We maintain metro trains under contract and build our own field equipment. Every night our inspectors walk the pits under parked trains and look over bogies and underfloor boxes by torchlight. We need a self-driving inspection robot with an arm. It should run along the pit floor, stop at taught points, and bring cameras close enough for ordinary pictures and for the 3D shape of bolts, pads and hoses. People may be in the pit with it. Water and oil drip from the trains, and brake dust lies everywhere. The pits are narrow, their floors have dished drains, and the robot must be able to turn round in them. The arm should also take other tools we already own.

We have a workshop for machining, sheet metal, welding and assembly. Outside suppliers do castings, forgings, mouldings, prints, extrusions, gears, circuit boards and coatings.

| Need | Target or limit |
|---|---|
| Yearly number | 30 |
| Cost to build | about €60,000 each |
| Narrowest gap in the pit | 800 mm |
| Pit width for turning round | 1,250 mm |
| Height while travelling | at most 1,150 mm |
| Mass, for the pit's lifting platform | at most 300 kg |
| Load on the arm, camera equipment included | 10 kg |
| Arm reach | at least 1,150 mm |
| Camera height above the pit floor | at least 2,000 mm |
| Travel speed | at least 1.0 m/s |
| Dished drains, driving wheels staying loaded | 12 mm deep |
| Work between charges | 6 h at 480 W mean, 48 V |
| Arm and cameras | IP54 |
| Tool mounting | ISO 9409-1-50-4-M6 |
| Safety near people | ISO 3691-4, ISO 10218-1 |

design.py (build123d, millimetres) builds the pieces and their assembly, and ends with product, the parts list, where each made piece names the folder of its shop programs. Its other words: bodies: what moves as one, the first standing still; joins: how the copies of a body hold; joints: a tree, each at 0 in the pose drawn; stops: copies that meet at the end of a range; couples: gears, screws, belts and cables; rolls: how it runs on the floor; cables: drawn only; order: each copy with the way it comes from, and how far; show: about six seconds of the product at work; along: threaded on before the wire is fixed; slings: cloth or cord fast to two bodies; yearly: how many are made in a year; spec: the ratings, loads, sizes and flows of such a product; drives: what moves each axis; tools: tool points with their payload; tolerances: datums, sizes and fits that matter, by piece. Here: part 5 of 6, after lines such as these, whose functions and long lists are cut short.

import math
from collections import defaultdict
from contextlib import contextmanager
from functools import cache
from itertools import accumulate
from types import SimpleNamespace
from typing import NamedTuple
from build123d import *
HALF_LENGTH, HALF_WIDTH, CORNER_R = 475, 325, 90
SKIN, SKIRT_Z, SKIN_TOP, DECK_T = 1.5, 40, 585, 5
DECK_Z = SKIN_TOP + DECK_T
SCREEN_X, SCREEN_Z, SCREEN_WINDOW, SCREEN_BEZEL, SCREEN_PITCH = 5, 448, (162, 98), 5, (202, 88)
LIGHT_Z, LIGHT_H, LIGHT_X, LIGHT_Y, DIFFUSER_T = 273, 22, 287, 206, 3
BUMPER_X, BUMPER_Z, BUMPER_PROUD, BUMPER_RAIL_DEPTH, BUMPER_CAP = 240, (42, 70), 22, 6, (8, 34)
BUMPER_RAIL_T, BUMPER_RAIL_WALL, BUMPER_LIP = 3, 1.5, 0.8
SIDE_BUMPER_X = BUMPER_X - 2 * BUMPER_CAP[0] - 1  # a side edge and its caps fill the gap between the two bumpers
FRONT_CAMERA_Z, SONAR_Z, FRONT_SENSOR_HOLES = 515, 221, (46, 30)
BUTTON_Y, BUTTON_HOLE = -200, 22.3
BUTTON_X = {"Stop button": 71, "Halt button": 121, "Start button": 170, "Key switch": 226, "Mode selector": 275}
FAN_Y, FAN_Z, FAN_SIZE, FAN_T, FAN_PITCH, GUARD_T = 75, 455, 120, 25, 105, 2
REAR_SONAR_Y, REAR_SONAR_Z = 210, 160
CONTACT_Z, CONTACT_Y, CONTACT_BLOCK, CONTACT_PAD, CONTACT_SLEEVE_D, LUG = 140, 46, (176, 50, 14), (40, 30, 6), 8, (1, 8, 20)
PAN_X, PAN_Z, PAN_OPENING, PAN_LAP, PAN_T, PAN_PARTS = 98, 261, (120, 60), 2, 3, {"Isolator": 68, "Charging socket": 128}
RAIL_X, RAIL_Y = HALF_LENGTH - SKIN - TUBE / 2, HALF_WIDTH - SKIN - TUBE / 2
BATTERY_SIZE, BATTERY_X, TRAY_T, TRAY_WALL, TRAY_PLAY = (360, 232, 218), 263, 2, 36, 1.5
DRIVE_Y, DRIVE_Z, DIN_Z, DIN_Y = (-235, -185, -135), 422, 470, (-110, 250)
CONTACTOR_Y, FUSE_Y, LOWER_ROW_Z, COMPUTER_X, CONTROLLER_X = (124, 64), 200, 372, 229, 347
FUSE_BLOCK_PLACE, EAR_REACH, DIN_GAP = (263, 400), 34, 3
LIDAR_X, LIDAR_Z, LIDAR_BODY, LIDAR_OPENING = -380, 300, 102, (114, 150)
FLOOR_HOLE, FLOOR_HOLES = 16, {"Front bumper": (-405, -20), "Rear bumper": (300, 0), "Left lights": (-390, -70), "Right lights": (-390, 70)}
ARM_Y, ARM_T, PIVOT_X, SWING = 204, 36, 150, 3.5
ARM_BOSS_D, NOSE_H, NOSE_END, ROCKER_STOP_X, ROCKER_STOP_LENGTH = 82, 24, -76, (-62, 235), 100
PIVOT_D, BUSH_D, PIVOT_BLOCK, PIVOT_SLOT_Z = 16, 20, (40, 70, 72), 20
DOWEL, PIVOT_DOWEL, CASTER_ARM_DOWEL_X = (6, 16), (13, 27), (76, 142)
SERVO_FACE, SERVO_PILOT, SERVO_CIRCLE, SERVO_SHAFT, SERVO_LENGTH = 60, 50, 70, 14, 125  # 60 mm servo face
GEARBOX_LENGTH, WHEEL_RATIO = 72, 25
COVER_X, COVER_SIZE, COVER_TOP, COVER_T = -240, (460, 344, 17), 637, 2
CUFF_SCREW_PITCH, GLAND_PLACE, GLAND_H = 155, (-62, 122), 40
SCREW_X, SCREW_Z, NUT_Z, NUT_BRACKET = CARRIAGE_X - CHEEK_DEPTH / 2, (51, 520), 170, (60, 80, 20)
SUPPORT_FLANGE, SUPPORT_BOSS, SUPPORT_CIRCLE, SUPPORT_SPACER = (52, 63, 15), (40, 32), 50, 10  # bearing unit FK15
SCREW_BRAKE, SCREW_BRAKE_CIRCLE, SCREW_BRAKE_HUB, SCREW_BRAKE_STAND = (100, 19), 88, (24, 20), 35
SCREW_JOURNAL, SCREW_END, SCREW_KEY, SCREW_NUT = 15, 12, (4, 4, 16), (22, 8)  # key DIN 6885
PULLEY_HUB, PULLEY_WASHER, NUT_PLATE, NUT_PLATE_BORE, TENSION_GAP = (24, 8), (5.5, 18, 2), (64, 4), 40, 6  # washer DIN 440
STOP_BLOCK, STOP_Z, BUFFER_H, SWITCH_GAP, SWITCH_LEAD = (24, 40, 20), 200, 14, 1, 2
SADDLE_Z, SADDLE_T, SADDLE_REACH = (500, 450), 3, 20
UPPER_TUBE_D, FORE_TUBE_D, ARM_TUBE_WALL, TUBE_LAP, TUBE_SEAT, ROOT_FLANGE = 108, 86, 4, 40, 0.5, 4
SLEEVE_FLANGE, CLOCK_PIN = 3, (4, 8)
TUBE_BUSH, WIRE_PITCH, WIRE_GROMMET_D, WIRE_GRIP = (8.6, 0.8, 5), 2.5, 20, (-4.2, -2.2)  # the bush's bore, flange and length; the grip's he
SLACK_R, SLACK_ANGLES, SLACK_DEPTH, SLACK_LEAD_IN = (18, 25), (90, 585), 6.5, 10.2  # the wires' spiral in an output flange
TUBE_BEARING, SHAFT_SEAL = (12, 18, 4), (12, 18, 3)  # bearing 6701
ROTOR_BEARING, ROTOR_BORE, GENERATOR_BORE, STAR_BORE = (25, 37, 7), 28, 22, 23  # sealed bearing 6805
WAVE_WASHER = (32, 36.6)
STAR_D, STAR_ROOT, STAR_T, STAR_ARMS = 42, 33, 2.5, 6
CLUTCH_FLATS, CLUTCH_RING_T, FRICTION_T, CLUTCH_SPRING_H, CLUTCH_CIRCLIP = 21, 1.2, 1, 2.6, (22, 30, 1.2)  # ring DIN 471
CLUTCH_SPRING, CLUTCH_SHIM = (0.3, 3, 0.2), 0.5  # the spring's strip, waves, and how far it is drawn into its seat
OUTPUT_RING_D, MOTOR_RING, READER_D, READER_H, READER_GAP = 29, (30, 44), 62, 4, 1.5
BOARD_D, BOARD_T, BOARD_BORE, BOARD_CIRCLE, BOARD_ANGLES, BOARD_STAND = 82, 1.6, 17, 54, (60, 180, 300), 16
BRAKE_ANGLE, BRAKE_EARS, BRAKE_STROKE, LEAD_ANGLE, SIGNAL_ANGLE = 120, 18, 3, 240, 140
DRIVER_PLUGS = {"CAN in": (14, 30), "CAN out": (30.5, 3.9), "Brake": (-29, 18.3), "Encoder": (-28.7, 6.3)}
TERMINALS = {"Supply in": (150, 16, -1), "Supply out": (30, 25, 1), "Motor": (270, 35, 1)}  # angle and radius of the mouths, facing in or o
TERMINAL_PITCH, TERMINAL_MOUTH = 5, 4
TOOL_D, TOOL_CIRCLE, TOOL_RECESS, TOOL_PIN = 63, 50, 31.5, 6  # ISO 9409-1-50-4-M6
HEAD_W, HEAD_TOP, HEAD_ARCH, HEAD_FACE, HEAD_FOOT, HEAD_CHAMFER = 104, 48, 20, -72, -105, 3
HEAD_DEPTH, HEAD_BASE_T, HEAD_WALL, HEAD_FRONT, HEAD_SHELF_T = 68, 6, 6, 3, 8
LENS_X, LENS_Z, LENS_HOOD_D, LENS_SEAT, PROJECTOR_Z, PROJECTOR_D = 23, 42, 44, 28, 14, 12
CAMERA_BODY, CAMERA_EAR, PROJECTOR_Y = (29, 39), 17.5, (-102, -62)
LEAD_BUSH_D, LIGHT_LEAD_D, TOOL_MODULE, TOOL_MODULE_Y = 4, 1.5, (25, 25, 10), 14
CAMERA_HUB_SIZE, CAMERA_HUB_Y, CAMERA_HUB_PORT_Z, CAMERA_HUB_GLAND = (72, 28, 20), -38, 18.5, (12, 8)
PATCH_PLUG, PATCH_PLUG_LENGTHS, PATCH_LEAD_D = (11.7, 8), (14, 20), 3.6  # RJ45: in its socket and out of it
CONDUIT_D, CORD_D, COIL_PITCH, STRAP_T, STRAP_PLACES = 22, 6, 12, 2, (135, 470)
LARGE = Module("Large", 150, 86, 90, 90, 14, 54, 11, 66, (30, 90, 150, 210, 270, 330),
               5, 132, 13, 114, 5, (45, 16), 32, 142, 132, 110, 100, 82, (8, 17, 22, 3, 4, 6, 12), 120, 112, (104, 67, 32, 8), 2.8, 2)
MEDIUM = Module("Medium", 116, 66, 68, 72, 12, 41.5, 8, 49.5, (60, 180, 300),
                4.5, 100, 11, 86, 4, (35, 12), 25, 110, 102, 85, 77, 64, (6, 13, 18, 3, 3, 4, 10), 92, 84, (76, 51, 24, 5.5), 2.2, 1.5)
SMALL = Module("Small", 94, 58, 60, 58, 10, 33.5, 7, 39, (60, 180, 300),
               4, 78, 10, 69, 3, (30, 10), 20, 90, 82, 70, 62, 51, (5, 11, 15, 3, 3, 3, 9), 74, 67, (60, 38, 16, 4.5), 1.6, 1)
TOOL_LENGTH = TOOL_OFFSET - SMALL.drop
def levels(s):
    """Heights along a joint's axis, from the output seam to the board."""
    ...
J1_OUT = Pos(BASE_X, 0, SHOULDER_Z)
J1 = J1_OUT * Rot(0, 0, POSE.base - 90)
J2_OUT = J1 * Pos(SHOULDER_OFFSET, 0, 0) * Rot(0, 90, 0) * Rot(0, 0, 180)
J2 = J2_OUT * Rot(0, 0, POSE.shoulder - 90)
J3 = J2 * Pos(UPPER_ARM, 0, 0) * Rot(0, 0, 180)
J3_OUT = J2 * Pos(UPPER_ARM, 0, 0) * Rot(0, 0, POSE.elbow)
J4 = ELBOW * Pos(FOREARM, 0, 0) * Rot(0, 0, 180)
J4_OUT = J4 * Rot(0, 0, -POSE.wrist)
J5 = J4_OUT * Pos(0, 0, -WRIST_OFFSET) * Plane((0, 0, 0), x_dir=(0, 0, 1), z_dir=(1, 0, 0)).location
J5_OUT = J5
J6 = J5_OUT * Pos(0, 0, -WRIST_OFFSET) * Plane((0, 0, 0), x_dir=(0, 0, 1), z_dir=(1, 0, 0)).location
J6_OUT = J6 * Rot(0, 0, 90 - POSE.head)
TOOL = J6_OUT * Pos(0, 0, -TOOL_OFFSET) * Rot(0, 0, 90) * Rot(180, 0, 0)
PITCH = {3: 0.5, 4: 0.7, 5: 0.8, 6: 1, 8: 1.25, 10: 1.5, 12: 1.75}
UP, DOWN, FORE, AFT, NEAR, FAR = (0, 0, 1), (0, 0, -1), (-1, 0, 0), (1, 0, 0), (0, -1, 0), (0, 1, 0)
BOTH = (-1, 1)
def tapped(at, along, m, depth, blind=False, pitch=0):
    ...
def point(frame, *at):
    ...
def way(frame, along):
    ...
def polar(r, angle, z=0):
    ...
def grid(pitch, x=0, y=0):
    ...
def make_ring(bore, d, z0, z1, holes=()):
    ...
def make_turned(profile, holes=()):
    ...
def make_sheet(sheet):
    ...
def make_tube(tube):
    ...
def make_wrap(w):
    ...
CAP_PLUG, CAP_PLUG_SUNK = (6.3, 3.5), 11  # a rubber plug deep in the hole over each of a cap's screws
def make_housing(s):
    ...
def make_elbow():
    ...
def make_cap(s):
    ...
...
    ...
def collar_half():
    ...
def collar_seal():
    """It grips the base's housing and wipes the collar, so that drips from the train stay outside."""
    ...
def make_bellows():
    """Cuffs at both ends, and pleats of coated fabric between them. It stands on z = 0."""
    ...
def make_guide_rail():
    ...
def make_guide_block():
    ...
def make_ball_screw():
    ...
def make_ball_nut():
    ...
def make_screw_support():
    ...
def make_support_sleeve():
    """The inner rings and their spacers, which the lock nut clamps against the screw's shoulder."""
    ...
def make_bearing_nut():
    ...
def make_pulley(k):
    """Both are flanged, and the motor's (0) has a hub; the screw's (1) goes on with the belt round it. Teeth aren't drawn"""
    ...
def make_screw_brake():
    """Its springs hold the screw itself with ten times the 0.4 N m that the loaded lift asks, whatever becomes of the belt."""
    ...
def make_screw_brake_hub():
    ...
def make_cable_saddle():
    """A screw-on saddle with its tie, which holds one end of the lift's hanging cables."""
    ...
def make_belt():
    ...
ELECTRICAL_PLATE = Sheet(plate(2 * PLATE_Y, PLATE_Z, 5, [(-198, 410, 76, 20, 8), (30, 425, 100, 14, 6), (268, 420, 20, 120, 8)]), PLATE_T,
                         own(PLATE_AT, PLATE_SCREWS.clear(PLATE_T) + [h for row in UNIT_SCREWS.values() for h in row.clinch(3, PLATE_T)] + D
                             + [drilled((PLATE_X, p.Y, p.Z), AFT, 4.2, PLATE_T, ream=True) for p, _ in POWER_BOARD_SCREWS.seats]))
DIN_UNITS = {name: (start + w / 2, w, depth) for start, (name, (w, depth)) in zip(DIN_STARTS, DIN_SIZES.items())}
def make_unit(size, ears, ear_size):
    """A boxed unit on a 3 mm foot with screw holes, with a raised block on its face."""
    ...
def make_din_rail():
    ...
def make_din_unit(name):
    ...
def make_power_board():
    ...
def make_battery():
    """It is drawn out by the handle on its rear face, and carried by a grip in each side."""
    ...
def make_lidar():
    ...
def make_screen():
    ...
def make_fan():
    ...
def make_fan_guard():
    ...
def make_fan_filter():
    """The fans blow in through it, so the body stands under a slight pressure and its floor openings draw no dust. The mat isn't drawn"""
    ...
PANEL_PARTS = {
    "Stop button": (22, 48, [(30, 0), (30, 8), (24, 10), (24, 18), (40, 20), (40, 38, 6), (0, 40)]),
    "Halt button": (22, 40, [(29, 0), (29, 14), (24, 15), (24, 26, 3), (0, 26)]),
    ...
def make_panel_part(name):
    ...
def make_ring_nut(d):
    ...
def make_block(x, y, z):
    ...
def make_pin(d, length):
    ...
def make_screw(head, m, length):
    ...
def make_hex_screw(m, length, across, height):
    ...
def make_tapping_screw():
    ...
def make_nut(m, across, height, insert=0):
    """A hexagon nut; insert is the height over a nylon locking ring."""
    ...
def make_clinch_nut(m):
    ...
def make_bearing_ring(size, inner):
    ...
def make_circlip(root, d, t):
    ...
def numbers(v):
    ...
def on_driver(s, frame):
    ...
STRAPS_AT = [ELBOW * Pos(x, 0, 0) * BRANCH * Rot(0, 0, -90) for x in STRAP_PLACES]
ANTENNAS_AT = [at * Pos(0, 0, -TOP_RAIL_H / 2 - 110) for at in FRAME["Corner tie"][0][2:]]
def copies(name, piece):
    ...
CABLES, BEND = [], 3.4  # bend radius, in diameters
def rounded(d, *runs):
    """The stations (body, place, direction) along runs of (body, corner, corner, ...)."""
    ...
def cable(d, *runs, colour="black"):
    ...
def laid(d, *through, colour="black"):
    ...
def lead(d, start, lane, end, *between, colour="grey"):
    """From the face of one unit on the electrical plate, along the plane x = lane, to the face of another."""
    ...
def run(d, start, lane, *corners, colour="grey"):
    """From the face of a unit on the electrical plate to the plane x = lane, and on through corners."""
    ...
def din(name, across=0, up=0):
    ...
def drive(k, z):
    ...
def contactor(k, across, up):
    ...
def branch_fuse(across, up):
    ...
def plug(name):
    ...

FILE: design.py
def wire_power():
    posts, fuse, back = BATTERY_X - BATTERY_SIZE[0] / 2 - 25, PLATE_X - 36, PAN_Y - PANEL_PARTS["Isolator"][1]
    isolator, inlet = PAN_PARTS.values()
    lead(8, (posts, 14, 251), 25, (fuse, FUSE_Y - 15, LOWER_ROW_Z), (25, FUSE_Y - 15, 251), colour="red")
    run(8, (fuse, FUSE_Y + 15, LOWER_ROW_Z), isolator + 5, (isolator + 5, FUSE_Y + 15, PAN_Z), (isolator + 5, back, PAN_Z), colour="red")
    run(8, contactor(0, 14, -10), isolator - 5, (isolator - 5, CONTACTOR_Y[0] + 14, PAN_Z), (isolator - 5, back, PAN_Z), colour="red")
    lead(8, (posts, -14, 251), 12, contactor(0, -14, -10), colour="black")
    lead(4, (posts, 0, 251), 36, din("Motion controller", 0, -10))
    lead(10, contactor(0, 0, 10), 58, contactor(1, 0, -10), colour="orange")
    lead(10, contactor(1, 0, 10), 40, branch_fuse(-6, -26), colour="orange")
    for up, lane in ((-10, 26), (10, 32)):
        lead(4, contactor(1, 14, up), lane, din("Precharge relay", 0, -1.5 * up), colour="orange")
    run(6, branch_fuse(-6, 14), 96, (96, 232, 300), (inlet, 232, PAN_Z), (inlet, back, PAN_Z), colour="red")
    for k in range(3):
        lead(6, branch_fuse(6, 14 * k - 28), 34 - 7 * k, drive(k, 378), colour="orange")
    run(6, branch_fuse(6, 14), 12, (12, -268, 380), (CONTROLLER_X, -268, 380), (CONTROLLER_X, -225, 380), colour="orange")
    lead(6, contactor(0, 14, 0), 60, branch_fuse(-6, 0), colour="red")
    lead(5, branch_fuse(-6, 28), 20, din("Converter 24 V", -12, -15), colour="red")
    lead(4, din("Converter 24 V", 12, -15), 28, din("Converter 12 V", 0, -15), colour="red")
    lead(5, din("Converter 24 V", -12, 15), 10, plug("24 V in"), colour="red")
    minus, pilot, plus = [point(at, 0, LUG[2], -3) for at in LUGS_AT]
    for k, lug, colour, end in zip(BOTH, (minus, plus), ("black", "red"), (contactor(0, -14, 0), branch_fuse(6, 28))):
        relay = din("Charge relay", 4 * k, -18)
        run(6, relay, 52, (52, relay[1], 290), (52, k * 135, lug.Z), (lug.X, k * 135, lug.Z), lug, colour=colour)
        lead(6, din("Charge relay", 4 * k, 12), 14 + 4 * k, end, colour=colour)
    run(3, din("Charge relay", 8, -3), 60, (60, -130, 300), (60, -130, 180), (pilot.X, -130, 180), (pilot.X, 0, 180), pilot, colour="yellow")
    for k, side in enumerate(DRIVES_AT):
        socket = point(DRIVES_AT[side], SERVO_FACE / 2 + 12, 0, GEARBOX_LENGTH + 83)
        cable(7, ("chassis", (110, DRIVE_Y[k], 348), (110, DRIVE_Y[k], 222 - 10 * k), (70, -150, 222 - 10 * k), (70, socket.Y, 222 - 10 * k)), (f"{side} swing arm", (70, socket.Y, socket.Z), socket), colour="orange")
    socket = point(MOTOR_AT, SERVO_FACE / 2 + 12, 0, 83)
    cable(7, ("chassis", (110, DRIVE_Y[2], 348), (110, DRIVE_Y[2], 270), (-385, DRIVE_Y[2], 270), (-385, 0, socket.Z), socket), colour="orange")


def wire_controls():
    safety, motion, switch = "Safety controller", "Motion controller", "Ethernet switch"
    run(5, plug("Computer"), 70, (70, 170, 330), (70, 170, 410), (COMPUTER_X, 170, 410), (COMPUTER_X, 110, 410))
    lead(4, plug("Control"), 30, din(motion, 15, -18))
    lead(4, din(motion, 25, -18), 36, din(switch, -9, -18))
    lead(4, din(switch, 12, -18), 46, din("Radio", 0, -18))
    lead(4, plug("Sensors"), 24, din(safety, 12, -18))
    lead(3, plug("Safety contacts"), 32, din(safety, 0, -18), colour="yellow")
    for k in (0, 1):
        lead(3, plug("Contactor coils"), 76 - 4 * k, contactor(k, -19, 13), colour="yellow")
        lead(3, din(safety, 18, -6 - 8 * k), 22 - 4 * k, contactor(k, -12, 13), colour="yellow")
    lead(3, din(safety, 18, 4), 14, din("Precharge relay"), colour="yellow")
    run(4, din(safety, -18, -9), 12, (12, -108, 246), (SCREW_X, -108, 246), (SCREW_X, -108, SCREW_BRAKE_Z + 9), (SCREW_X, -SCREW_BRAKE[0] / 2, SCREW_BRAKE_Z + 9), colour="yellow")
    lead(3, plug("Lights on"), 40, din(motion, -25, -18))
    for k in range(3):
        lead(3, din(safety, -12, 8 * k - 8), 36 - 4 * k, drive(k, 470), colour="yellow")
        lead(4, din(motion, -25, 8 * k - 4), 20 - 5 * k, drive(k, 430))
        lead(3, plug("Control"), 46 - 4 * k, drive(k, 402), colour="red")
    lead(3, din(motion, -12, -10), 28, din("Charge relay", 0, -3))
    for k, start in enumerate((plug("Control"), drive(0, 484), drive(1, 484))):
        x, y, z = BUTTON_X["Key switch"], BUTTON_Y - 28 - 4 * k, 556 + 5 * k
        run(3, start, 42, (42, y, z), (x, y, z), (x, BUTTON_Y - 11, z), colour="red")
    run(3, din(safety, -12, -18), 6, (6, -268, 440), (CONTROLLER_X, -268, 440), (CONTROLLER_X, -225, 440), colour="yellow")
    for k, x in enumerate(BUTTON_X.values()):
        run(3, din(safety, 6 * k - 12, 18), 30, (30, BUTTON_Y + 28 + 4 * k, 556), (x, BUTTON_Y + 28 + 4 * k, 556), (x, BUTTON_Y + 11, 556), colour="yellow")
    for z in SWITCH_HEIGHTS:
        lead(3, din(motion, 0, 18 * (z > 400)), 8, (SWITCH_X + 48, 0, z))
    run(4, din(motion, -12, 18), 4, (4, -255, 500), (4, -255, SCREEN_Z), (4, 36 - HALF_WIDTH + SKIN, SCREEN_Z))
    run(3, din(safety, 0, 0), 16, (16, -118, 255), (-400, -118, 255), (-400, 0, SONAR_Z), (40 - HALF_LENGTH, 0, SONAR_Z))
    for k in BOTH:
        run(3, din(safety, 6 * k, -9), 26, (26, k * 150, 190), (412, k * 150, 190), (412, k * REAR_SONAR_Y, REAR_SONAR_Z), (HALF_LENGTH - 40, k * REAR_SONAR_Y, REAR_SONAR_Z))
    front, rear = FLOOR_HOLES["Front bumper"], FLOOR_HOLES["Rear bumper"]
    run(3, din(safety, 0, 8), 20, (20, -112, 236), (front[0], -112, 236), (*front, 150), (*front, 30), (-HALF_LENGTH - 12, front[1], 30), (-HALF_LENGTH - 12, front[1], BUMPER_Z[0]), colour="yellow")
    run(3, din(safety, 12, 8), 42, (42, -40, 300), (56, -40, 180), (56, 0, 62), (*rear, 62), (*rear, 30), (HALF_LENGTH + 12, rear[1], 30), (HALF_LENGTH + 12, rear[1], BUMPER_Z[0]), colour="yellow")
    for end in ENDS:  # from each bumper's edge to a side edge, under their caps
        cable(3, ("chassis", *[point(end, x, HALF_WIDTH + 12, z) for x, z in ((BUMPER_X + 10, BUMPER_Z[0]), (BUMPER_X + 10, 30), (SIDE_BUMPER_X - 10, 30), (SIDE_BUMPER_X - 10, BUMPER_Z[0]))]), colour="yellow")
    run(5, din(safety, 12, 0), 10, (10, -125, 330), (-280, -125, 330), (-280, 0, 330), (LIDAR_X + LIDAR_BODY / 2, 0, 330))
    run(5, din(switch, 12, -9), 16, (16, -125, 345), (-280, -125, 345), (-280, 0, 345), (LIDAR_X + LIDAR_BODY / 2, 0, 345), colour="blue")
    lead(5, din(switch, -12, 9), 24, din(safety, 18, 12), colour="blue")
    lead(5, din(switch, -12, 0), 36, din(motion, 12, 0), colour="blue")
    lead(5, din(switch, 12, 0), 42, din("Radio", 0, 0), colour="blue")
    run(4, din("Converter 12 V", 0, 15), 8, (8, -138, 503), (-404, -138, 503), (-404, 0, FRONT_CAMERA_Z + 10), (36 - HALF_LENGTH, 0, FRONT_CAMERA_Z + 10), colour="red")
    run(5, din(switch, 0, 18), 40, (40, 70, 560), (COMPUTER_X, 70, 560), (COMPUTER_X, 70, SHELF_TOP + 170), colour="blue")
    run(5, din(switch, -12, 18), 32, (32, 58, 568), (CONTROLLER_X, 58, 568), (CONTROLLER_X, 58, SHELF_TOP + 150), colour="blue")
    run(5, din(switch, 0, 0), 2, (2, -130, 495), (-410, -130, 495), (-410, 0, FRONT_CAMERA_Z), (36 - HALF_LENGTH, 0, FRONT_CAMERA_Z), colour="blue")
    for at, across in zip(ANTENNAS_AT, (-6, 6)):
        run(3, din("Radio", across, 18), 48, (48, DIN_UNITS["Radio"][0] + across, 552), (300, DIN_UNITS["Radio"][0] + across, 552), point(at, 0, -50, 70), point(at, 0, -8, 70), colour="black")


def wire_lights_and_fans():
    x, top = HALF_LENGTH - SKIN - FAN_T / 2, FAN_Z + FAN_SIZE / 2
    run(4, plug("Fans"), 80, (80, 228, 325), (80, 228, 410), (230, 228, 410), (230, 228, 500), (420, FAN_Y + 45, top + 20), (x, FAN_Y + 45, top + 20), (x, FAN_Y + 45, top))
    cable(4, ("chassis", (x, FAN_Y - 45, top), (x, FAN_Y - 45, top + 20), (x, 45 - FAN_Y, top + 20), (x, 45 - FAN_Y, top)), colour="grey")
    for k in BOTH:
        for end in BOTH:
            run(4, plug("Lights"), 48 + 2 * end, (48 + 2 * end, k * 276, LIGHT_Z + 30), (end * 300, k * 276, LIGHT_Z), (end * 300, k * (HALF_WIDTH - SKIN - 5), LIGHT_Z))
        under, (x, y) = SKIRT_Z - 3, FLOOR_HOLES["Left lights" if k < 0 else "Right lights"]
        run(4, plug("Lights"), 54, (54, k * 142, 290), (-250, k * 142, 290), (x + 3, y, 190), (x + 3, y, under), (-RAIL_X, y, under), (-RAIL_X, k * 100, under))
        cable(4, ("chassis", (-RAIL_X, k * 200, under), (-RAIL_X, k * 255, under), (-405, k * RAIL_Y, under), (-360, k * RAIL_Y, under)), colour="grey")


def lift_loop(wider):
    """A hanging loop from the saddle on the tower to the one on the carriage; the cables lie one inside the other."""
    a, b = [point(at, SADDLE_REACH + k * wider, 0, SADDLE_T + 3.5) for at, k in zip(SADDLES_AT, BOTH)]
    return ("chassis", (a.X, a.Y, 532 - wider), (a.X, a.Y, 350), (a.X, a.Y, 125 - wider)), ("lift", (b.X, b.Y, 125 - wider), (b.X, b.Y, 200), (b.X, b.Y, b.Z + 25))


ARM_JOINTS = [(LARGE, J1, J1_OUT, "shoulder", "lift"), (LARGE, J2, J2_OUT, "upper arm", "shoulder"), (MEDIUM, J3, J3_OUT, "upper arm", "forearm"),
              (SMALL, J4, J4_OUT, "forearm", "wrist 1"), (SMALL, J5, J5_OUT, "wrist 1", "wrist 2"), (SMALL, J6, J6_OUT, "wrist 2", "tool")]


PLUG_TOP, PLUG_LANE = 9, 16  # above the board's underside; the cap leaves 18


def into_plug(board, name):
    return point(board, *DRIVER_PLUGS[name], PLUG_LANE), point(board, *DRIVER_PLUGS[name], PLUG_TOP)


def backward(through):
    return [(body, at, -Vector(along)) for body, at, along in reversed(through)]

def wire_arm(d, pole, colour):
    """A supply wire (pole -1 or 1) or the CAN lead (0). It passes from board to board: through the wire tubes, and down the notches into the branches.

    In each joint it is held by the board's grommet and by the output flange's saddle. Between them it lies in a spiral, which takes the
    joint's turning in bending, as a clock spring does.
    """
    aside = pole * WIRE_PITCH

    def in_cup(k, *stations):
        """Stations (place, direction) under a joint's output seam."""
        s, _, out, _, output = ARM_JOINTS[k]
        return [(output, point(out * Pos(0, 0, -s.drop), at), way(out, along)) for at, along in stations]

    def tube(k):
        s, frame, _, case, _ = ARM_JOINTS[k]
        board, (first, last), (inner, outer), reach = on_driver(s, frame), SLACK_ANGLES, SLACK_R, SLACK_LEAD_IN
        mouth, radius = board * terminal("Supply in"), TERMINALS["Supply in"][1]
        starts = (point(mouth, 0, aside, 0), point(mouth, radius, aside, 0)) if pole else (*reversed(into_plug(board, "CAN in")), point(board, 0, 0, PLUG_LANE))
        grip = point(mouth, radius, aside, WIRE_GRIP[0] - BOARD_T - TERMINAL_MOUTH)
        spiral = [(polar(inner + (outer - inner) * (a - first) / (last - first), a, aside - SLACK_DEPTH), polar(1, a + 90)) for a in range(first, last + 1, 45)]
        lead_in = [((aside, 0, 8), DOWN), ((aside, 0, -TUBE_BUSH[1]), DOWN), ((reach, 0, aside - reach - TUBE_BUSH[1]), AFT),
                   ((reach + inner / 2, inner / 2, aside - reach), (0, 1, 0.12)), ((reach, inner, aside - SLACK_DEPTH - 1.5), (-1, 0, 0.15))]
        return rounded(d, (case, *starts, grip)) + in_cup(k, *lead_in, *spiral, ((2, -outer - 1, aside - SLACK_DEPTH - 6), (1, 0.1, -0.4)))

    def branch_way(k, z=0):
        s, frame, _, case, _ = ARM_JOINTS[k]
        board, x = on_driver(s, frame), s.case_d / 2 + 5.5
        starts = [point(board * terminal("Supply out"), 0, aside, 0)] if pole else reversed(into_plug(board, "CAN out"))
        return case, *starts, point(frame, x, aside, levels(s).board + (BOARD_T + TERMINAL_MOUTH if pole else PLUG_LANE)), point(frame, x, aside, z)

    def up_branch(k):
        case, *corners = branch_way(k)
        return case, *reversed(corners)

    hole, y = point(CHEEKS_AT[1], *CHEEK_HOLE[:2], 0) + Vector(0, 0, 2 * aside), 125 + 2 * aside
    source = ("chassis", (CONTROLLER_X, y, SHELF_TOP + 150), (CONTROLLER_X, y, 562), (20, y, 562), (20, y, 530))
    foot, elbow = [in_cup(k, ((12 + aside, -6, -36), DOWN))[0][1] for k in (0, 2)]
    loop = lift_loop(1.4 * aside - 4)
    laid(d, *rounded(d, source, *loop, ("lift", (hole.X, loop[1][1][1] + 8, hole.Z), (hole.X, foot.Y, hole.Z), (foot.X, foot.Y, hole.Z), foot)), *backward(tube(0)), colour=colour)
    for k, to in ((1, 0), (3, 4), (4, 5)):
        laid(d, *tube(k), *backward(rounded(d, branch_way(to, 30))), colour=colour)
    cable(d, branch_way(1), up_branch(2), colour=colour)
    laid(d, *tube(2), *rounded(d, ("forearm", elbow, elbow + way(J3, DOWN) * 26), up_branch(3)), colour=colour)
    face, depth = TOOL_MODULE[1] / 2 - TOOL_MODULE_Y, aside + FLANGE_FLOOR + TOOL_MODULE[2] / 2 - TOOL_LENGTH
    laid(d, *tube(5), *in_cup(5, ((13, -15, depth), FAR), ((3, -5, depth), FORE), ((face, -5, depth), FORE)), colour=colour)


def wire_joints():
    cable(4, ("tool", point(FLANGE_AT, 0, TOOL_MODULE_Y + TOOL_MODULE[1] / 2, SOCKET_Z), point(FLANGE_AT, 0, SMALL.collar / 2 - 9, SOCKET_Z)), colour="grey")
    for s, frame, _, case, _ in ARM_JOINTS:
        z, board, leads, notch = levels(s), on_driver(s, frame), frame * Rot(0, 0, LEAD_ANGLE), frame * Rot(0, 0, SIGNAL_ANGLE)
        mouth, height = TERMINALS["Motor"][1], z.board + BOARD_T + TERMINAL_MOUTH
        rise = mouth + BEND * s.lead + 1
        for k, colour in zip((-1, 0, 1), ("red", "yellow", "blue")):
            inner = [point(leads, s.lead_r, k * s.lead, h) for h in (z.iron_end + s.stator[3], z.lid + 3)]
            cable(s.lead, (case, *inner, *[point(leads, r, k * TERMINAL_PITCH, h) for r, h in ((rise, z.lid + 12), (rise, height), (mouth, height))]), colour=colour)
        rise = BOARD_D / 2 - 1.5
        cable(1.5, (case, point(frame * Rot(0, 0, BRAKE_ANGLE), 29, 5, z.lid + 9), point(notch, rise, -3.5, z.lid + 9), point(notch, rise, -3.5, z.board + PLUG_LANE), *into_plug(board, "Brake")))
        cable(1, (case, point(notch, READER_D / 2 - 0.2, 3.5, z.reader + 0.5), point(notch, rise, 3.5, z.reader + 0.5), point(notch, rise, 3.5, z.board + PLUG_LANE), *into_plug(board, "Encoder")), colour="grey")


def coiled(*stations):
    """A cord wound round a line through stations (body, place, direction), a quarter of a turn from point to point."""
    through, side, radius = [], Vector(FAR), (CONDUIT_D - CORD_D) / 2
    for (body, start, leaving), (_, end, arriving) in zip(stations, stations[1:]):
        line = Edge.make_spline([Vector(start), Vector(end)], tangents=[Vector(leaving).normalized(), Vector(arriving).normalized()])
        count = round(4 * line.length / COIL_PITCH)
        for k in range(count):
            axis = line % (k / count)
            side = axis.cross(side).normalized()
            through.append((body, line @ (k / count) + side * radius, axis.cross(side) * math.tau * radius + axis * COIL_PITCH))
    laid(CORD_D, stations[0], *through[3:-2], stations[-1])


def wire_head():
    """The cameras' cable leaves the lift as a coiled cord, which lies on the deck and follows the forearm to the wrist."""
    # It stretches to three times its length and slides in its clips; the coils past the last clip give the wrists their slack.
    gland, y = Vector(*GLAND_PLACE, COVER_TOP + GLAND_H), 136
    cable(CORD_D, ("chassis", din("Ethernet switch", 0, -10), (26, DIN_UNITS["Ethernet switch"][0], DIN_Z - 10), (26, y, 530)), *lift_loop(6), ("lift", (gland.X, gland.Y, 555), gland), colour="white")
    eyes = [(point(at, strap_eye(FORE_TUBE_D), 0, 0), way(at, UP)) for at in STRAPS_AT]
    saddle, up = point(J5, -strap_eye(SMALL.d), 0, 0), way(J5, FAR) * math.copysign(1, way(J5, FAR).Z)
    top, grommet, lying = saddle + up * 78, TOOL * GROMMET_AT, DECK_Z + CONDUIT_D / 2 + 0.5
    coiled(("lift", gland, UP), ("lift", gland + Vector(42, 0, 38), AFT), ("chassis", (28, 122, 645), (0.3, 0, -1)),
           ("chassis", (75, 122, lying), AFT), ("chassis", (160, 116, lying), AFT), ("forearm", (212, 104, 665), UP), ("forearm", eyes[0][0] - eyes[0][1] * 14, eyes[0][1]),
           ("forearm", eyes[1][0] + eyes[1][1] * 14, eyes[1][1]), ("wrist 1", (-280, -90, 822), (-0.5, -1, -0.2)), ("wrist 1", (-268, -190, 838), (0.6, -0.6, 0.7)), ("wrist 1", saddle - up * 12, up), ("wrist 1", top, up))
    laid(CORD_D, ("wrist 1", top, up), ("wrist 1", top + up * 14 + Vector(22, 0, 0), (1, -0.4, -0.2)), ("tool", point(grommet, 0, 0, 8), way(grommet, DOWN)),
         ("tool", point(grommet, 0, 0, -HEAD_WALL - 4), way(grommet, DOWN)), ("tool", point(TOOL, 0, CAMERA_HUB_FACES[1] + CAMERA_HUB_GLAND[1], CAMERA_HUB_PORT_Z), way(TOOL, NEAR)), colour="white")
    boot, side, lane = PATCH_PLUG_LENGTHS[1], CAMERA_HUB_SIZE[0] / 2, CAMERA_HUB_FACES[0] - 3
    for camera, port in zip(CAMERA_PORTS, CAMERA_HUB_PORTS):
        cable(PATCH_LEAD_D, ("tool", point(TOOL * camera, 0, 0, boot), point(TOOL * camera, 0, 0, boot + 14), point(TOOL * port, 0, 0, boot + 13), point(TOOL * port, 0, 0, boot)), colour="blue")
    for x, start, k, z in ((-LENS_X, HEAD_FACE, -1, PROJECTOR_Z), (LENS_X, HEAD_FACE, 1, PROJECTOR_Z), (0, PROJECTOR_Y[1], 1, PROJECTOR_Z + 6)):
        corners = [(x, start, PROJECTOR_Z), (x, lane, PROJECTOR_Z), (k * (side + 6), lane, z), (k * (side + 6), CAMERA_HUB_Y - 6, z), (k * side, CAMERA_HUB_Y - 6, z)]
        cable(LIGHT_LEAD_D, ("tool", *[point(TOOL, at) for at in corners]), colour="red")


wire_power()
wire_controls()
wire_lights_and_fans()
wire_arm(2.5, 1, "red")
wire_arm(2.5, -1, "black")
wire_arm(2, 0, "green")
wire_joints()
wire_head()

if __name__ == "__main__":
    assembly = Compound(children=[
        *copies("Base plate", make_sheet(BASE_PLATE)),  # Base plate
        *copies("Caster bridge", make_sheet(CASTER_BRIDGE)),  # Caster bridge
        *copies("Side sill", make_tube(FRAME["Side sill"][1])),  # Side sill
        *copies("End sill", make_tube(FRAME["End sill"][1])),  # End sill
        *copies("Runner", make_tube(FRAME["Runner"][1])),  # Runner
        *copies("Main post", make_tube(FRAME["Main post"][1])),  # Main post
        *copies("Rear post", make_tube(FRAME["Rear post"][1])),  # Rear post
        *copies("Front post", make_tube(FRAME["Front post"][1])),  # Front post
        *copies("Front rail", make_tube(FRAME["Front rail"][1])),  # Front rail
        *copies("Slot rail", make_tube(FRAME["Slot rail"][1])),  # Slot rail
        *copies("Cross rail", make_tube(FRAME["Cross rail"][1])),  # Cross rail
        *copies("Shelf rail", make_tube(FRAME["Shelf rail"][1])),  # Shelf rail
        *copies("Top side rail", make_tube(FRAME["Top side rail"][1])),  # Top side rail
        *copies("Top end rail", make_tube(FRAME["Top end rail"][1])),  # Top end rail
        *copies("Corner tie", make_tube(FRAME["Corner tie"][1])),  # Corner tie
        *copies("Tower tie", make_tube(FRAME["Tower tie"][1])),  # Tower tie
        *copies("Shelf", make_sheet(SHELF)),  # Shelf
        *copies("Battery tray", make_sheet(BATTERY_TRAY)),  # Battery tray
        *copies("Battery latch", make_sheet(BATTERY_LATCH)),  # Battery latch
        *copies("Front skin", make_wrap(FRONT_SKIN)),  # Front skin
        *copies("Front fascia", make_wrap(FRONT_FASCIA)),  # Front fascia
        *copies("Rear skin", make_wrap(REAR_SKIN)),  # Rear skin
        *copies("Screen panel", make_sheet(SCREEN_PANEL)),  # Screen panel
        *copies("Side panel", make_sheet(SIDE_PANEL)),  # Side panel
        *copies("Service pan", make_sheet(service_pan())),  # Service pan
        *copies("Slot floor", make_sheet(SLOT_FLOOR)),  # Slot floor
        *copies("Slot ceiling", make_sheet(SLOT_CEILING)),  # Slot ceiling
        *copies("Deck", make_sheet(DECK)),  # Deck
        *copies("Corner window", make_wrap(CORNER_WINDOW)),  # Corner window
        *copies("Light diffuser", make_wrap(DIFFUSER)),  # Light diffuser
        *copies("Intake hood", make_hood()),  # Intake hood
        *copies("Lidar bracket", make_sheet(LIDAR_BRACKET)),  # Lidar bracket
        *copies("Contact block", make_contact_block()),  # Contact block
        *copies("Charging contact", make_sheet(CONTACT)),  # Charging contact
        *copies("Electrical plate", make_sheet(ELECTRICAL_PLATE)),  # Electrical plate
        *copies("Distribution board", make_power_board()),  # Distribution board
        *copies("Swing arm", make_swing_arm()),  # Swing arm
        *copies("Caster arm", make_sheet(caster_arm())),  # Caster arm
        *copies("Wheel guard", make_sheet(wheel_guard())),  # Wheel guard
        *copies("Pivot block", make_pivot_block()),  # Pivot block
        *copies("Axle", make_axle()),  # Axle
        *copies("Wheel hub", make_hub()),  # Wheel hub
        *copies("Lift tower", make_tower()),  # Lift tower
        *copies("Carriage plate", make_sheet(CARRIAGE)),  # Carriage plate
        *copies("Carriage cheek", make_sheet(CHEEK)),  # Carriage cheek
        *copies("Lift plate", make_sheet(LIFT_PLATE)),  # Lift plate
        *copies("Nut bracket", make_sheet(BRACKET)),  # Nut bracket
        *copies("Bearing bracket", make_sheet(bearing_bracket())),  # Bearing bracket
        *copies("Drive plate", make_sheet(DRIVE_PLATE)),  # Drive plate
        *copies("Motor nut plate", make_sheet(motor_nut_plate())),  # Motor nut plate
        *copies("Stop block", make_sheet(STOP)),  # Stop block
        *copies("Head base", make_sheet(HEAD_BASE)),  # Head base
        *copies("Head shelf", make_sheet(HEAD_SHELF)),  # Head shelf
        *copies("Head gasket", make_sheet(head_gasket())),  # Head gasket
        *copies("Shelf seal", make_sheet(shelf_seal())),  # Shelf seal
        *copies("Pulley cover", make_sheet(pulley_cover())),  # Pulley cover
        *copies("Drive spacer", make_turned(DRIVE_SPACER)),  # Drive spacer
        *copies("Lift cover", make_sheet(LIFT_COVER)),  # Lift cover
        *copies("Collar half", make_sheet(collar_half())),  # Collar half
        *copies("Collar seal", make_sheet(collar_seal())),  # Collar seal
        *copies("Long bellows bar", make_tube(BARS[0])),  # Long bellows bar
        *copies("Short bellows bar", make_tube(BARS[1])),  # Short bellows bar
        *copies("Large housing", make_housing(LARGE)),  # Large housing
        *copies("Large cap", make_cap(LARGE)),  # Large cap
        *copies("Large gasket", make_sheet(gasket(LARGE))),  # Large gasket
        *copies("Large seam band", make_band(LARGE)),  # Large seam band
        *copies("Large output flange", make_turned(output_flange(LARGE), output_flange_holes(LARGE))),  # Large output flange
        *copies("Large slide ring", make_turned(slide_ring(LARGE))),  # Large slide ring
        *copies("Large wire tube", make_turned(wire_tube(LARGE))),  # Large wire tube
        *copies("Large bearing plate", make_turned(bearing_plate(LARGE), bearing_plate_holes(LARGE))),  # Large bearing plate
        *copies("Large stator housing", make_turned(stator_housing(LARGE), stator_housing_holes(LARGE))),  # Large stator housing
        *copies("Large rotor shaft", make_rotor_shaft(LARGE)),  # Large rotor shaft
        *copies("Large flexspline", make_flexspline(LARGE)),  # Large flexspline
        *copies("Large output bearing outer ring", make_outer_ring(LARGE)),  # Large output bearing outer ring
        *copies("Large output bearing inner ring", make_inner_ring(LARGE)),  # Large output bearing inner ring
        *copies("Large circular spline", make_circular_spline(LARGE)),  # Large circular spline
        *copies("Large wave generator", make_wave_generator(LARGE)),  # Large wave generator
        *copies("Large stator", make_stator(LARGE)),  # Large stator
        *copies("Large rotor", make_rotor(LARGE)),  # Large rotor
        *copies("Large output seal", make_output_seal(LARGE)),  # Large output seal
        *copies("Large clutch spring", make_clutch_spring()),  # Large clutch spring
        *copies("Medium housing", make_housing(MEDIUM)),  # Medium housing
        *copies("Medium cap", make_cap(MEDIUM)),  # Medium cap
        *copies("Medium gasket", make_sheet(gasket(MEDIUM))),  # Medium gasket
        *copies("Medium seam band", make_band(MEDIUM)),  # Medium seam band
        *copies("Medium output flange", make_turned(output_flange(MEDIUM), output_flange_holes(MEDIUM))),  # Medium output flange
        *copies("Medium slide ring", make_turned(slide_ring(MEDIUM))),  # Medium slide ring
        *copies("Medium wire tube", make_turned(wire_tube(MEDIUM))),  # Medium wire tube
        *copies("Medium bearing plate", make_turned(bearing_plate(MEDIUM), bearing_plate_holes(MEDIUM))),  # Medium bearing plate
        *copies("Medium stator housing", make_turned(stator_housing(MEDIUM), stator_housing_holes(MEDIUM))),  # Medium stator housing
        *copies("Medium rotor shaft", make_rotor_shaft(MEDIUM)),  # Medium rotor shaft
        *copies("Medium flexspline", make_flexspline(MEDIUM)),  # Medium flexspline
        *copies("Medium output bearing outer ring", make_outer_ring(MEDIUM)),  # Medium output bearing outer ring
        *copies("Medium output bearing inner ring", make_inner_ring(MEDIUM)),  # Medium output bearing inner ring
        *copies("Medium circular spline", make_circular_spline(MEDIUM)),  # Medium circular spline
        *copies("Medium wave generator", make_wave_generator(MEDIUM)),  # Medium wave generator
        *copies("Medium stator", make_stator(MEDIUM)),  # Medium stator
        *copies("Medium rotor", make_rotor(MEDIUM)),  # Medium rotor
        *copies("Medium output seal", make_output_seal(MEDIUM)),  # Medium output seal
        *copies("Medium clutch spring", make_clutch_spring()),  # Medium clutch spring
        *copies("Small housing", make_housing(SMALL)),  # Small housing
        *copies("Small cap", make_cap(SMALL)),  # Small cap
        *copies("Small gasket", make_sheet(gasket(SMALL))),  # Small gasket
        *copies("Small seam band", make_band(SMALL)),  # Small seam band
        *copies("Small output flange", make_turned(output_flange(SMALL), output_flange_holes(SMALL))),  # Small output flange
        *copies("Small slide ring", make_turned(slide_ring(SMALL))),  # Small slide ring
        *copies("Small wire tube", make_turned(wire_tube(SMALL))),  # Small wire tube
        *copies("Small bearing plate", make_turned(bearing_plate(SMALL), bearing_plate_holes(SMALL))),  # Small bearing plate
        *copies("Small stator housing", make_turned(stator_housing(SMALL), stator_housing_holes(SMALL))),  # Small stator housing
        *copies("Small rotor shaft", make_rotor_shaft(SMALL)),  # Small rotor shaft
        *copies("Small flexspline", make_flexspline(SMALL)),  # Small flexspline
        *copies("Small output bearing outer ring", make_outer_ring(SMALL)),  # Small output bearing outer ring
        *copies("Small output bearing inner ring", make_inner_ring(SMALL)),  # Small output bearing inner ring
        *copies("Small circular spline", make_circular_spline(SMALL)),  # Small circular spline
        *copies("Small wave generator", make_wave_generator(SMALL)),  # Small wave generator
        *copies("Small stator", make_stator(SMALL)),  # Small stator
        *copies("Small rotor", make_rotor(SMALL)),  # Small rotor
        *copies("Small output seal", make_output_seal(SMALL)),  # Small output seal
        *copies("Small clutch spring", make_clutch_spring()),  # Small clutch spring
        *copies("Elbow housing", make_elbow()),  # Elbow housing
        *copies("Brake star wheel", make_sheet(star_wheel())),  # Brake star wheel
        *copies("Clutch ring", make_sheet(clutch_ring())),  # Clutch ring
        *copies("Driver board", make_driver_board()),  # Driver board
        *copies("Arm foot", make_turned(FOOT, FOOT_HOLES)),  # Arm foot
        *copies("Upper arm root", make_turned(ROOT, ROOT_HOLES)),  # Upper arm root
        *copies("Upper arm tube", make_turned(arm_tube(MEDIUM, UPPER_TUBE_D, UPPER_TUBE_SPAN), arm_tube_holes(UPPER_TUBE_D, UPPER_TUBE_SPAN))),  # Upper arm tube
        *copies("Upper arm sleeve", make_turned(sleeve(MEDIUM, UPPER_TUBE_D), sleeve_holes(MEDIUM))),  # Upper arm sleeve
        *copies("Forearm tube", make_turned(arm_tube(SMALL, FORE_TUBE_D, FORE_TUBE_SPAN), arm_tube_holes(FORE_TUBE_D, FORE_TUBE_SPAN))),  # Forearm tube
        *copies("Forearm sleeve", make_turned(sleeve(SMALL, FORE_TUBE_D), sleeve_holes(SMALL))),  # Forearm sleeve
        *copies("Tool flange", make_turned(TOOL_FLANGE, TOOL_FLANGE_HOLES)),  # Tool flange
        *copies("Head cover", make_head_cover()),  # Head cover
        *copies("Lens hood", make_turned(LENS_HOOD)),  # Lens hood
        *copies("Rotor bearing outer ring", make_bearing_ring(ROTOR_BEARING, False)),  # Rotor bearing outer ring
        *copies("Rotor bearing inner ring", make_bearing_ring(ROTOR_BEARING, True)),  # Rotor bearing inner ring
        *copies("Axle bearing outer ring", make_bearing_ring(AXLE_BEARING, False)),  # Axle bearing outer ring
        *copies("Axle bearing inner ring", make_bearing_ring(AXLE_BEARING, True)),  # Axle bearing inner ring
        *copies("Wave washer", make_ring(*WAVE_WASHER, 0, SMALL.washer)),  # Wave washer
        *copies("Medium wave washer", make_ring(*WAVE_WASHER, 0, MEDIUM.washer)),  # Medium wave washer
        *copies("Large wave washer", make_ring(*WAVE_WASHER, 0, LARGE.washer)),  # Large wave washer
        *copies("Tube bearing outer ring", make_bearing_ring(TUBE_BEARING, False)),  # Tube bearing outer ring
        *copies("Tube bearing inner ring", make_bearing_ring(TUBE_BEARING, True)),  # Tube bearing inner ring
        *copies("Shaft seal", make_shaft_seal()),  # Shaft seal
        *copies("Friction washer", make_ring(STAR_BORE + 0.2, STAR_ROOT, 0, FRICTION_T)),  # Friction washer
        *copies("Clutch shim", make_ring(STAR_BORE + 0.1, STAR_ROOT, 0, CLUTCH_SHIM)),  # Clutch shim
        *copies("Clutch circlip", make_circlip(*CLUTCH_CIRCLIP)),  # Clutch circlip
        *copies("Brake solenoid", make_brake_solenoid()),  # Brake solenoid
        *copies("Brake pin", make_brake_pin()),  # Brake pin
        *copies("Motor encoder ring", make_turned(MOTOR_ENCODER_RING)),  # Motor encoder ring

        *copies("Output encoder ring", make_turned(OUTPUT_ENCODER_RING)),  # Output encoder ring
        *copies("Encoder reader", make_encoder_reader()),  # Encoder reader
        *copies("Board spacer", make_spacer(BOARD_SPACER)),  # Board spacer
        *copies("Tube bush", make_tube_bush()),  # Tube bush
        *copies("Wire grommet", make_wire_grommet()),  # Wire grommet
        *copies("Wire saddle", make_wire_saddle()),  # Wire saddle
        *copies("Tool socket", make_turned([(0, -9), (8, -9), (8, 0), (10, 0), (10, 2), (7, 2), (7, 5), (0, 5)])),  # Tool socket
        *copies("Tool module", make_block(*TOOL_MODULE)),  # Tool module
        *copies("Head dowel", make_pin(TOOL_PIN, 12)),  # Head dowel
        *copies("Foot dowel", make_pin(8, 20)),  # Foot dowel
        *copies("Dowel", make_pin(*DOWEL)),  # Dowel
        *copies("Clocking pin", make_pin(*CLOCK_PIN)),  # Clocking pin
        *copies("Cap plug", make_pin(*CAP_PLUG)),  # Cap plug
        *copies("Pivot pin", make_pin(PIVOT_D, PIVOT_BLOCK[1])),  # Pivot pin
        *copies("Head camera", make_head_camera()),  # Head camera
        *copies("Camera hub", make_camera_hub()),  # Camera hub
        *copies("Patch plug", make_patch_plug()),  # Patch plug
        *copies("Lens window", make_ring(0, 38, 0, 2)),  # Lens window
        *copies("Pattern projector", make_pin(PROJECTOR_D, PROJECTOR_Y[1] - PROJECTOR_Y[0])),  # Pattern projector
        *copies("Fill light", make_block(34, 11, 24)),  # Fill light
        *copies("Lead bush", make_turned([(LIGHT_LEAD_D, 0), (LEAD_BUSH_D + 0.1, 0), (LEAD_BUSH_D + 0.1, HEAD_SHELF_T), (6, HEAD_SHELF_T), (6, HEAD_SHELF_T + 1), (LIGHT_LEAD_D, HEAD_SHELF_T + 1)])),  # Lead bush
        *copies("Grommet", make_turned([(CORD_D, -HEAD_WALL), (9.1, -HEAD_WALL), (9.1, 0), (13, 0), (11, 4), (CORD_D, 4)])),  # Grommet
        *copies("Elbow strap", make_strap(FORE_TUBE_D, 25)),  # Elbow strap
        *copies("Wrist strap", make_strap(FORE_TUBE_D, 60)),  # Wrist strap
        *copies("Conduit saddle", make_conduit_saddle()),  # Conduit saddle
        *copies("Caster plate", make_caster_plate()),  # Caster plate
        *copies("Caster fork", make_caster_fork()),  # Caster fork
        *copies("Caster wheel", make_caster_wheel()),  # Caster wheel
        *copies("Tyre", make_tyre()),  # Tyre
        *copies("Pivot bush", make_ring(PIVOT_D + 0.06, BUSH_D + 0.03, 0, ARM_T)),  # Pivot bush
        *copies("Circlip", make_circlip(*CIRCLIP)),  # Circlip
        *copies("Wheel key", make_key(*AXLE_KEY)),  # Wheel key
        *copies("Stop nut", make_nut(10, 16, 8.4)),  # Stop nut
        *copies("Floor grommet", make_turned(FLOOR_GROMMET)),  # Floor grommet
        *copies("Lock nut M4", make_nut(4, 7, 3.2, 5)),  # Lock nut M4
        *copies("Switch nut", make_nut(12, 18, 6)),  # Switch nut
        *copies("Clinch nut M3", make_clinch_nut(3)),  # Clinch nut M3
        *copies("Clinch nut M4", make_clinch_nut(4)),  # Clinch nut M4
        *copies("Gearbox case", make_gearbox()),  # Gearbox case
        *copies("Gearbox output", make_gearbox_output()),  # Gearbox output
        *copies("Gearbox input", make_gearbox_input()),  # Gearbox input
        *copies("Servo motor", make_servo()),  # Servo motor
        *copies("Servo shaft", make_servo_shaft()),  # Servo shaft
        *copies("Guide rail", make_guide_rail()),  # Guide rail
        *copies("Guide block", make_guide_block()),  # Guide block
        *copies("Ball screw", make_ball_screw()),  # Ball screw
        *copies("Ball nut", make_ball_nut()),  # Ball nut
        *copies("Bearing nut", make_bearing_nut()),  # Bearing nut
        *copies("Bearing spacer", make_ring(SCREW_JOURNAL + 0.1, SCREW_NUT[0], 0, SUPPORT_SPACER)),  # Bearing spacer
        *copies("Pulley washer", make_ring(*PULLEY_WASHER[:2], -PULLEY_WASHER[2], 0)),  # Pulley washer
        *copies("Screw key", make_key(*SCREW_KEY)),  # Screw key
        *copies("Cable saddle", make_cable_saddle()),  # Cable saddle
        *copies("Screw bearing housing", make_screw_support()),  # Screw bearing housing
        *copies("Screw bearing sleeve", make_support_sleeve()),  # Screw bearing sleeve
        *copies("Motor pulley", make_pulley(0)),  # Motor pulley
        *copies("Screw pulley", make_pulley(1)),  # Screw pulley
        *copies("Screw brake", make_screw_brake()),  # Screw brake
        *copies("Screw brake hub", make_screw_brake_hub()),  # Screw brake hub
        *copies("Brake pillar", make_spacer(BRAKE_PILLAR)),  # Brake pillar
        *copies("Lift belt", make_belt()),  # Lift belt
        *copies("Buffer", make_block(18, 30, BUFFER_H)),  # Buffer
        *copies("Limit switch", make_turned([(0, 0), (12, 0), (12, 40), (9, 42), (9, 48), (0, 48)])),  # Limit switch
        *copies("Cover pillar", make_spacer(PILLAR)),  # Cover pillar
        *copies("Bellows", make_bellows()),  # Bellows
        *copies("Battery", make_battery()),  # Battery
        *copies("Computer", make_unit((66, 220, 170), grid((40, 250)), (66, 266))),  # Computer
        *copies("Arm controller", make_unit((160, 451, 150), grid((90, 474)), (120, 490))),  # Arm controller
        *copies("Servo drive", make_unit((40, 148, 100), [(0, -81), (0, 81)], (40, 174))),  # Servo drive
        *copies("Contactor", make_unit((54, 54, 66), [(0, k * EAR_REACH) for k in BOTH], (30, 80))),  # Contactor
        *copies("Main fuse", make_unit((54, 34, 36), [(k * EAR_REACH, 0) for k in BOTH], (80, 30))),  # Main fuse
        *copies("Branch fuse block", make_unit((34, 90, 40), [(0, -52), (0, 52)], (24, 116))),  # Branch fuse block
        *copies("Contact sleeve", make_ring(5.2, CONTACT_SLEEVE_D, 0, CONTACT_BLOCK[2] - PAD_SUNK)),  # Contact sleeve
        *copies("Cable lug", make_cable_lug()),  # Cable lug
        *copies("Top-hat rail", make_din_rail()),  # Top-hat rail
        *copies("Board standoff", make_ring(3, 4.2, 0, POWER_BOARD_STAND)),  # Board standoff
        *copies("Charge relay", make_din_unit("Charge relay")),  # Charge relay
        *copies("Safety controller", make_din_unit("Safety controller")),  # Safety controller
        *copies("Motion controller", make_din_unit("Motion controller")),  # Motion controller
        *copies("Ethernet switch", make_din_unit("Ethernet switch")),  # Ethernet switch
        *copies("Radio", make_din_unit("Radio")),  # Radio
        *copies("Precharge relay", make_din_unit("Precharge relay")),  # Precharge relay
        *copies("Converter 24 V", make_din_unit("Converter 24 V")),  # Converter 24 V
        *copies("Converter 12 V", make_din_unit("Converter 12 V")),  # Converter 12 V
        *copies("Antenna", make_block(24, 16, 110)),  # Antenna
        *copies("Lidar", make_lidar()),  # Lidar
        *copies("Touchscreen", make_screen()),  # Touchscreen
        *copies("Fan", make_fan()),  # Fan
        *copies("Fan guard", make_fan_guard()),  # Fan guard
        *copies("Fan filter", make_fan_filter()),  # Fan filter
        *copies("Light strip", make_wrap(LIGHT_STRIP)),  # Light strip
        *copies("Floor light", make_block(100, 12, 6)),  # Floor light
        *copies("Bumper rail", make_bumper_rail(BUMPER_RUNS, BUMPER_SCREWS[0].clear(BUMPER_RAIL_T))),  # Bumper rail
        *copies("Bumper edge", make_bumper_edge(BUMPER_RUNS)),  # Bumper edge
        *copies("Side bumper rail", make_bumper_rail(SIDE_BUMPER_RUNS, SIDE_BUMPER_HOLES)),  # Side bumper rail
        *copies("Side bumper edge", make_bumper_edge(SIDE_BUMPER_RUNS)),  # Side bumper edge
        *copies("Bumper cap", make_block(BUMPER_CAP[0], BUMPER_PROUD, BUMPER_CAP[1])),  # Bumper cap
        *copies("Stop button", make_panel_part("Stop button")),  # Stop button
        *copies("Halt button", make_panel_part("Halt button")),  # Halt button
        *copies("Start button", make_panel_part("Start button")),  # Start button
        *copies("Key switch", make_panel_part("Key switch")),  # Key switch
        *copies("Mode selector", make_panel_part("Mode selector")),  # Mode selector
        *copies("Isolator", make_panel_part("Isolator")),  # Isolator
        *copies("Charging socket", make_panel_part("Charging socket")),  # Charging socket
        *copies("Front camera", make_panel_part("Front camera")),  # Front camera
        *copies("Ultrasonic sensor", make_panel_part("Ultrasonic sensor")),  # Ultrasonic sensor
        *copies("Conduit gland", make_panel_part("Conduit gland")),  # Conduit gland
        *copies("Ring nut M22", make_ring_nut(22)),  # Ring nut M22
        *copies("Ring nut M25", make_ring_nut(25)),  # Ring nut M25
        *copies("Ring nut M30", make_ring_nut(30)),  # Ring nut M30
        *copies("Ring nut M46", make_ring_nut(46)),  # Ring nut M46
        *copies("Hood screw", make_tapping_screw()),  # Hood screw
        *copies("Hex screw M10x100", make_hex_screw(10, ROCKER_STOP_LENGTH, 16, 6.4)),  # Hex screw M10x100
        *copies("Button screw M3x6", make_screw("Button", 3, 6)),  # Button screw M3x6
        *copies("Button screw M3x12", make_screw("Button", 3, 12)),  # Button screw M3x12
        *copies("Button screw M4x40", make_screw("Button", 4, 40)),  # Button screw M4x40
        *copies("Button screw M4x6", make_screw("Button", 4, 6)),  # Button screw M4x6
        *copies("Button screw M4x8", make_screw("Button", 4, 8)),  # Button screw M4x8
        *copies("Button screw M5x10", make_screw("Button", 5, 10)),  # Button screw M5x10
        *copies("Button screw M5x12", make_screw("Button", 5, 12)),  # Button screw M5x12
        *copies("Button screw M6x10", make_screw("Button", 6, 10)),  # Button screw M6x10
        *copies("Countersunk screw M3x10", make_screw("Countersunk", 3, 10)),  # Countersunk screw M3x10
        *copies("Countersunk screw M3x8", make_screw("Countersunk", 3, 8)),  # Countersunk screw M3x8
        *copies("Countersunk screw M4x12", make_screw("Countersunk", 4, 12)),  # Countersunk screw M4x12
        *copies("Countersunk screw M5x16", make_screw("Countersunk", 5, 16)),  # Countersunk screw M5x16
        *copies("Countersunk screw M6x35", make_screw("Countersunk", 6, 35)),  # Countersunk screw M6x35
        *copies("Countersunk screw M8x40", make_screw("Countersunk", 8, 40)),  # Countersunk screw M8x40
        *copies("Set screw M4x5", make_screw("Set", 4, 5)),  # Set screw M4x5
        *copies("Socket screw M3x12", make_screw("Socket", 3, 12)),  # Socket screw M3x12
        *copies("Socket screw M3x30", make_screw("Socket", 3, 30)),  # Socket screw M3x30
        *copies("Socket screw M3x6", make_screw("Socket", 3, 6)),  # Socket screw M3x6
        *copies("Socket screw M3x8", make_screw("Socket", 3, 8)),  # Socket screw M3x8
        *copies("Socket screw M4x14", make_screw("Socket", 4, 14)),  # Socket screw M4x14
        *copies("Socket screw M4x16", make_screw("Socket", 4, 16)),  # Socket screw M4x16
        *copies("Socket screw M4x35", make_screw("Socket", 4, 35)),  # Socket screw M4x35
        *copies("Socket screw M4x8", make_screw("Socket", 4, 8)),  # Socket screw M4x8
        *copies("Socket screw M5x10", make_screw("Socket", 5, 10)),  # Socket screw M5x10
        *copies("Socket screw M5x12", make_screw("Socket", 5, 12)),  # Socket screw M5x12
        *copies("Socket screw M5x16", make_screw("Socket", 5, 16)),  # Socket screw M5x16
        *copies("Socket screw M5x20", make_screw("Socket", 5, 20)),  # Socket screw M5x20
        *copies("Socket screw M5x25", make_screw("Socket", 5, 25)),  # Socket screw M5x25
        *copies("Socket screw M5x30", make_screw("Socket", 5, 30)),  # Socket screw M5x30
        *copies("Socket screw M5x45", make_screw("Socket", 5, 45)),  # Socket screw M5x45
        *copies("Socket screw M6x16", make_screw("Socket", 6, 16)),  # Socket screw M6x16
        *copies("Socket screw M6x20", make_screw("Socket", 6, 20)),  # Socket screw M6x20
        *copies("Socket screw M6x25", make_screw("Socket", 6, 25)),  # Socket screw M6x25
        *copies("Socket screw M6x30", make_screw("Socket", 6, 30)),  # Socket screw M6x30
        *copies("Socket screw M6x70", make_screw("Socket", 6, 70)),  # Socket screw M6x70
        *copies("Socket screw M8x12", make_screw("Socket", 8, 12)),  # Socket screw M8x12
        *copies("Socket screw M8x20", make_screw("Socket", 8, 20)),  # Socket screw M8x20
        *copies("Socket screw M8x25", make_screw("Socket", 8, 25)),  # Socket screw M8x25
        *copies("Socket screw M8x30", make_screw("Socket", 8, 30)),  # Socket screw M8x30
    ])

S235, DC01, C45, STAINLESS, AL6061, AL5052, EPDM = "mild steel S235", "steel DC01", "steel C45", "stainless steel 304", "aluminium 6061-T6", "aluminium 5052-H32", "rubber EPDM"
ORANGE, GREY, BLUE_GREY, BLACK_COAT = "#d47f10 paint", "#6a6e6a paint", "#93aaa6 paint", "#1c1c1e paint"
BRIGHT, STEEL, ZINC, BLACK, RUBBER = "anodised aluminium", "steel", "zinc steel", "black plastic", "black rubber"


def made(name, material, finish, **more):
    return {"folder": name.lower().replace(" ", "_"), "material": material, "finish": finish, **more}


def bought(name, grams=None, finish=None, material=None, **more):
    return {key: value for key, value in {"bought": name, "grams": grams, "finish": finish, "material": material, **more}.items() if value}


def threads(holes):
    return [{"male": False, "d": h.tap, "pitch": h.pitch, "from": numbers(h.at), "to": numbers(h.at + h.along * h.tap_depth)} for h in holes]


def male(d, pitch, to):
    return {"male": True, "d": d, "pitch": pitch, "from": [0, 0, 0], "to": [0, 0, to]}


def spacer_threads(spacer):
    (stud, length), (m, depth) = spacer.stud, spacer.hole
    return [male(stud, PITCH[stud], -length), *threads([tapped((0, 0, spacer.height), DOWN, m, depth)])]


def barrel(name):
    return [male(PANEL_PARTS[name][0], 1.5, -PANEL_PARTS[name][1])]


def housing_tolerances(s):
    """The gear's pocket and the branch's socket are gauged, since they centre what slides into them."""
    z = levels(s)
    pocket, socket = [s.pocket / 2, 0, z.hat], [s.branch - 2, 0, -s.spigot / 2]
    return {"general": "ISO 2768-mK", "datums": [[(s.pocket + s.ledge_d) / 4, 0, z.ledge], pocket], "features": [{"at": at, "size": "H7", "ra": 1.6} for at in (pocket, socket)]}


product = {
    "name": "Train undercarriage inspection mobile manipulator",
    "yearly": 30,
    "pieces": {
        "Base plate": made("Base plate", S235, BLACK_COAT),
        "Caster bridge": made("Caster bridge", S235, BLACK_COAT),
        "Side sill": made("Side sill", S235, BLACK_COAT),
        "End sill": made("End sill", S235, BLACK_COAT),
        "Runner": made("Runner", S235, BLACK_COAT),
        "Main post": made("Main post", S235, BLACK_COAT),
        "Rear post": made("Rear post", S235, BLACK_COAT),
        "Front post": made("Front post", S235, BLACK_COAT),
        "Front rail": made("Front rail", S235, BLACK_COAT),
        "Slot rail": made("Slot rail", S235, BLACK_COAT),
        "Cross rail": made("Cross rail", S235, BLACK_COAT),
        "Shelf rail": made("Shelf rail", S235, BLACK_COAT),
        "Top side rail": made("Top side rail", S235, BLACK_COAT),
        "Top end rail": made("Top end rail", S235, BLACK_COAT),
        "Corner tie": made("Corner tie", S235, BLACK_COAT),
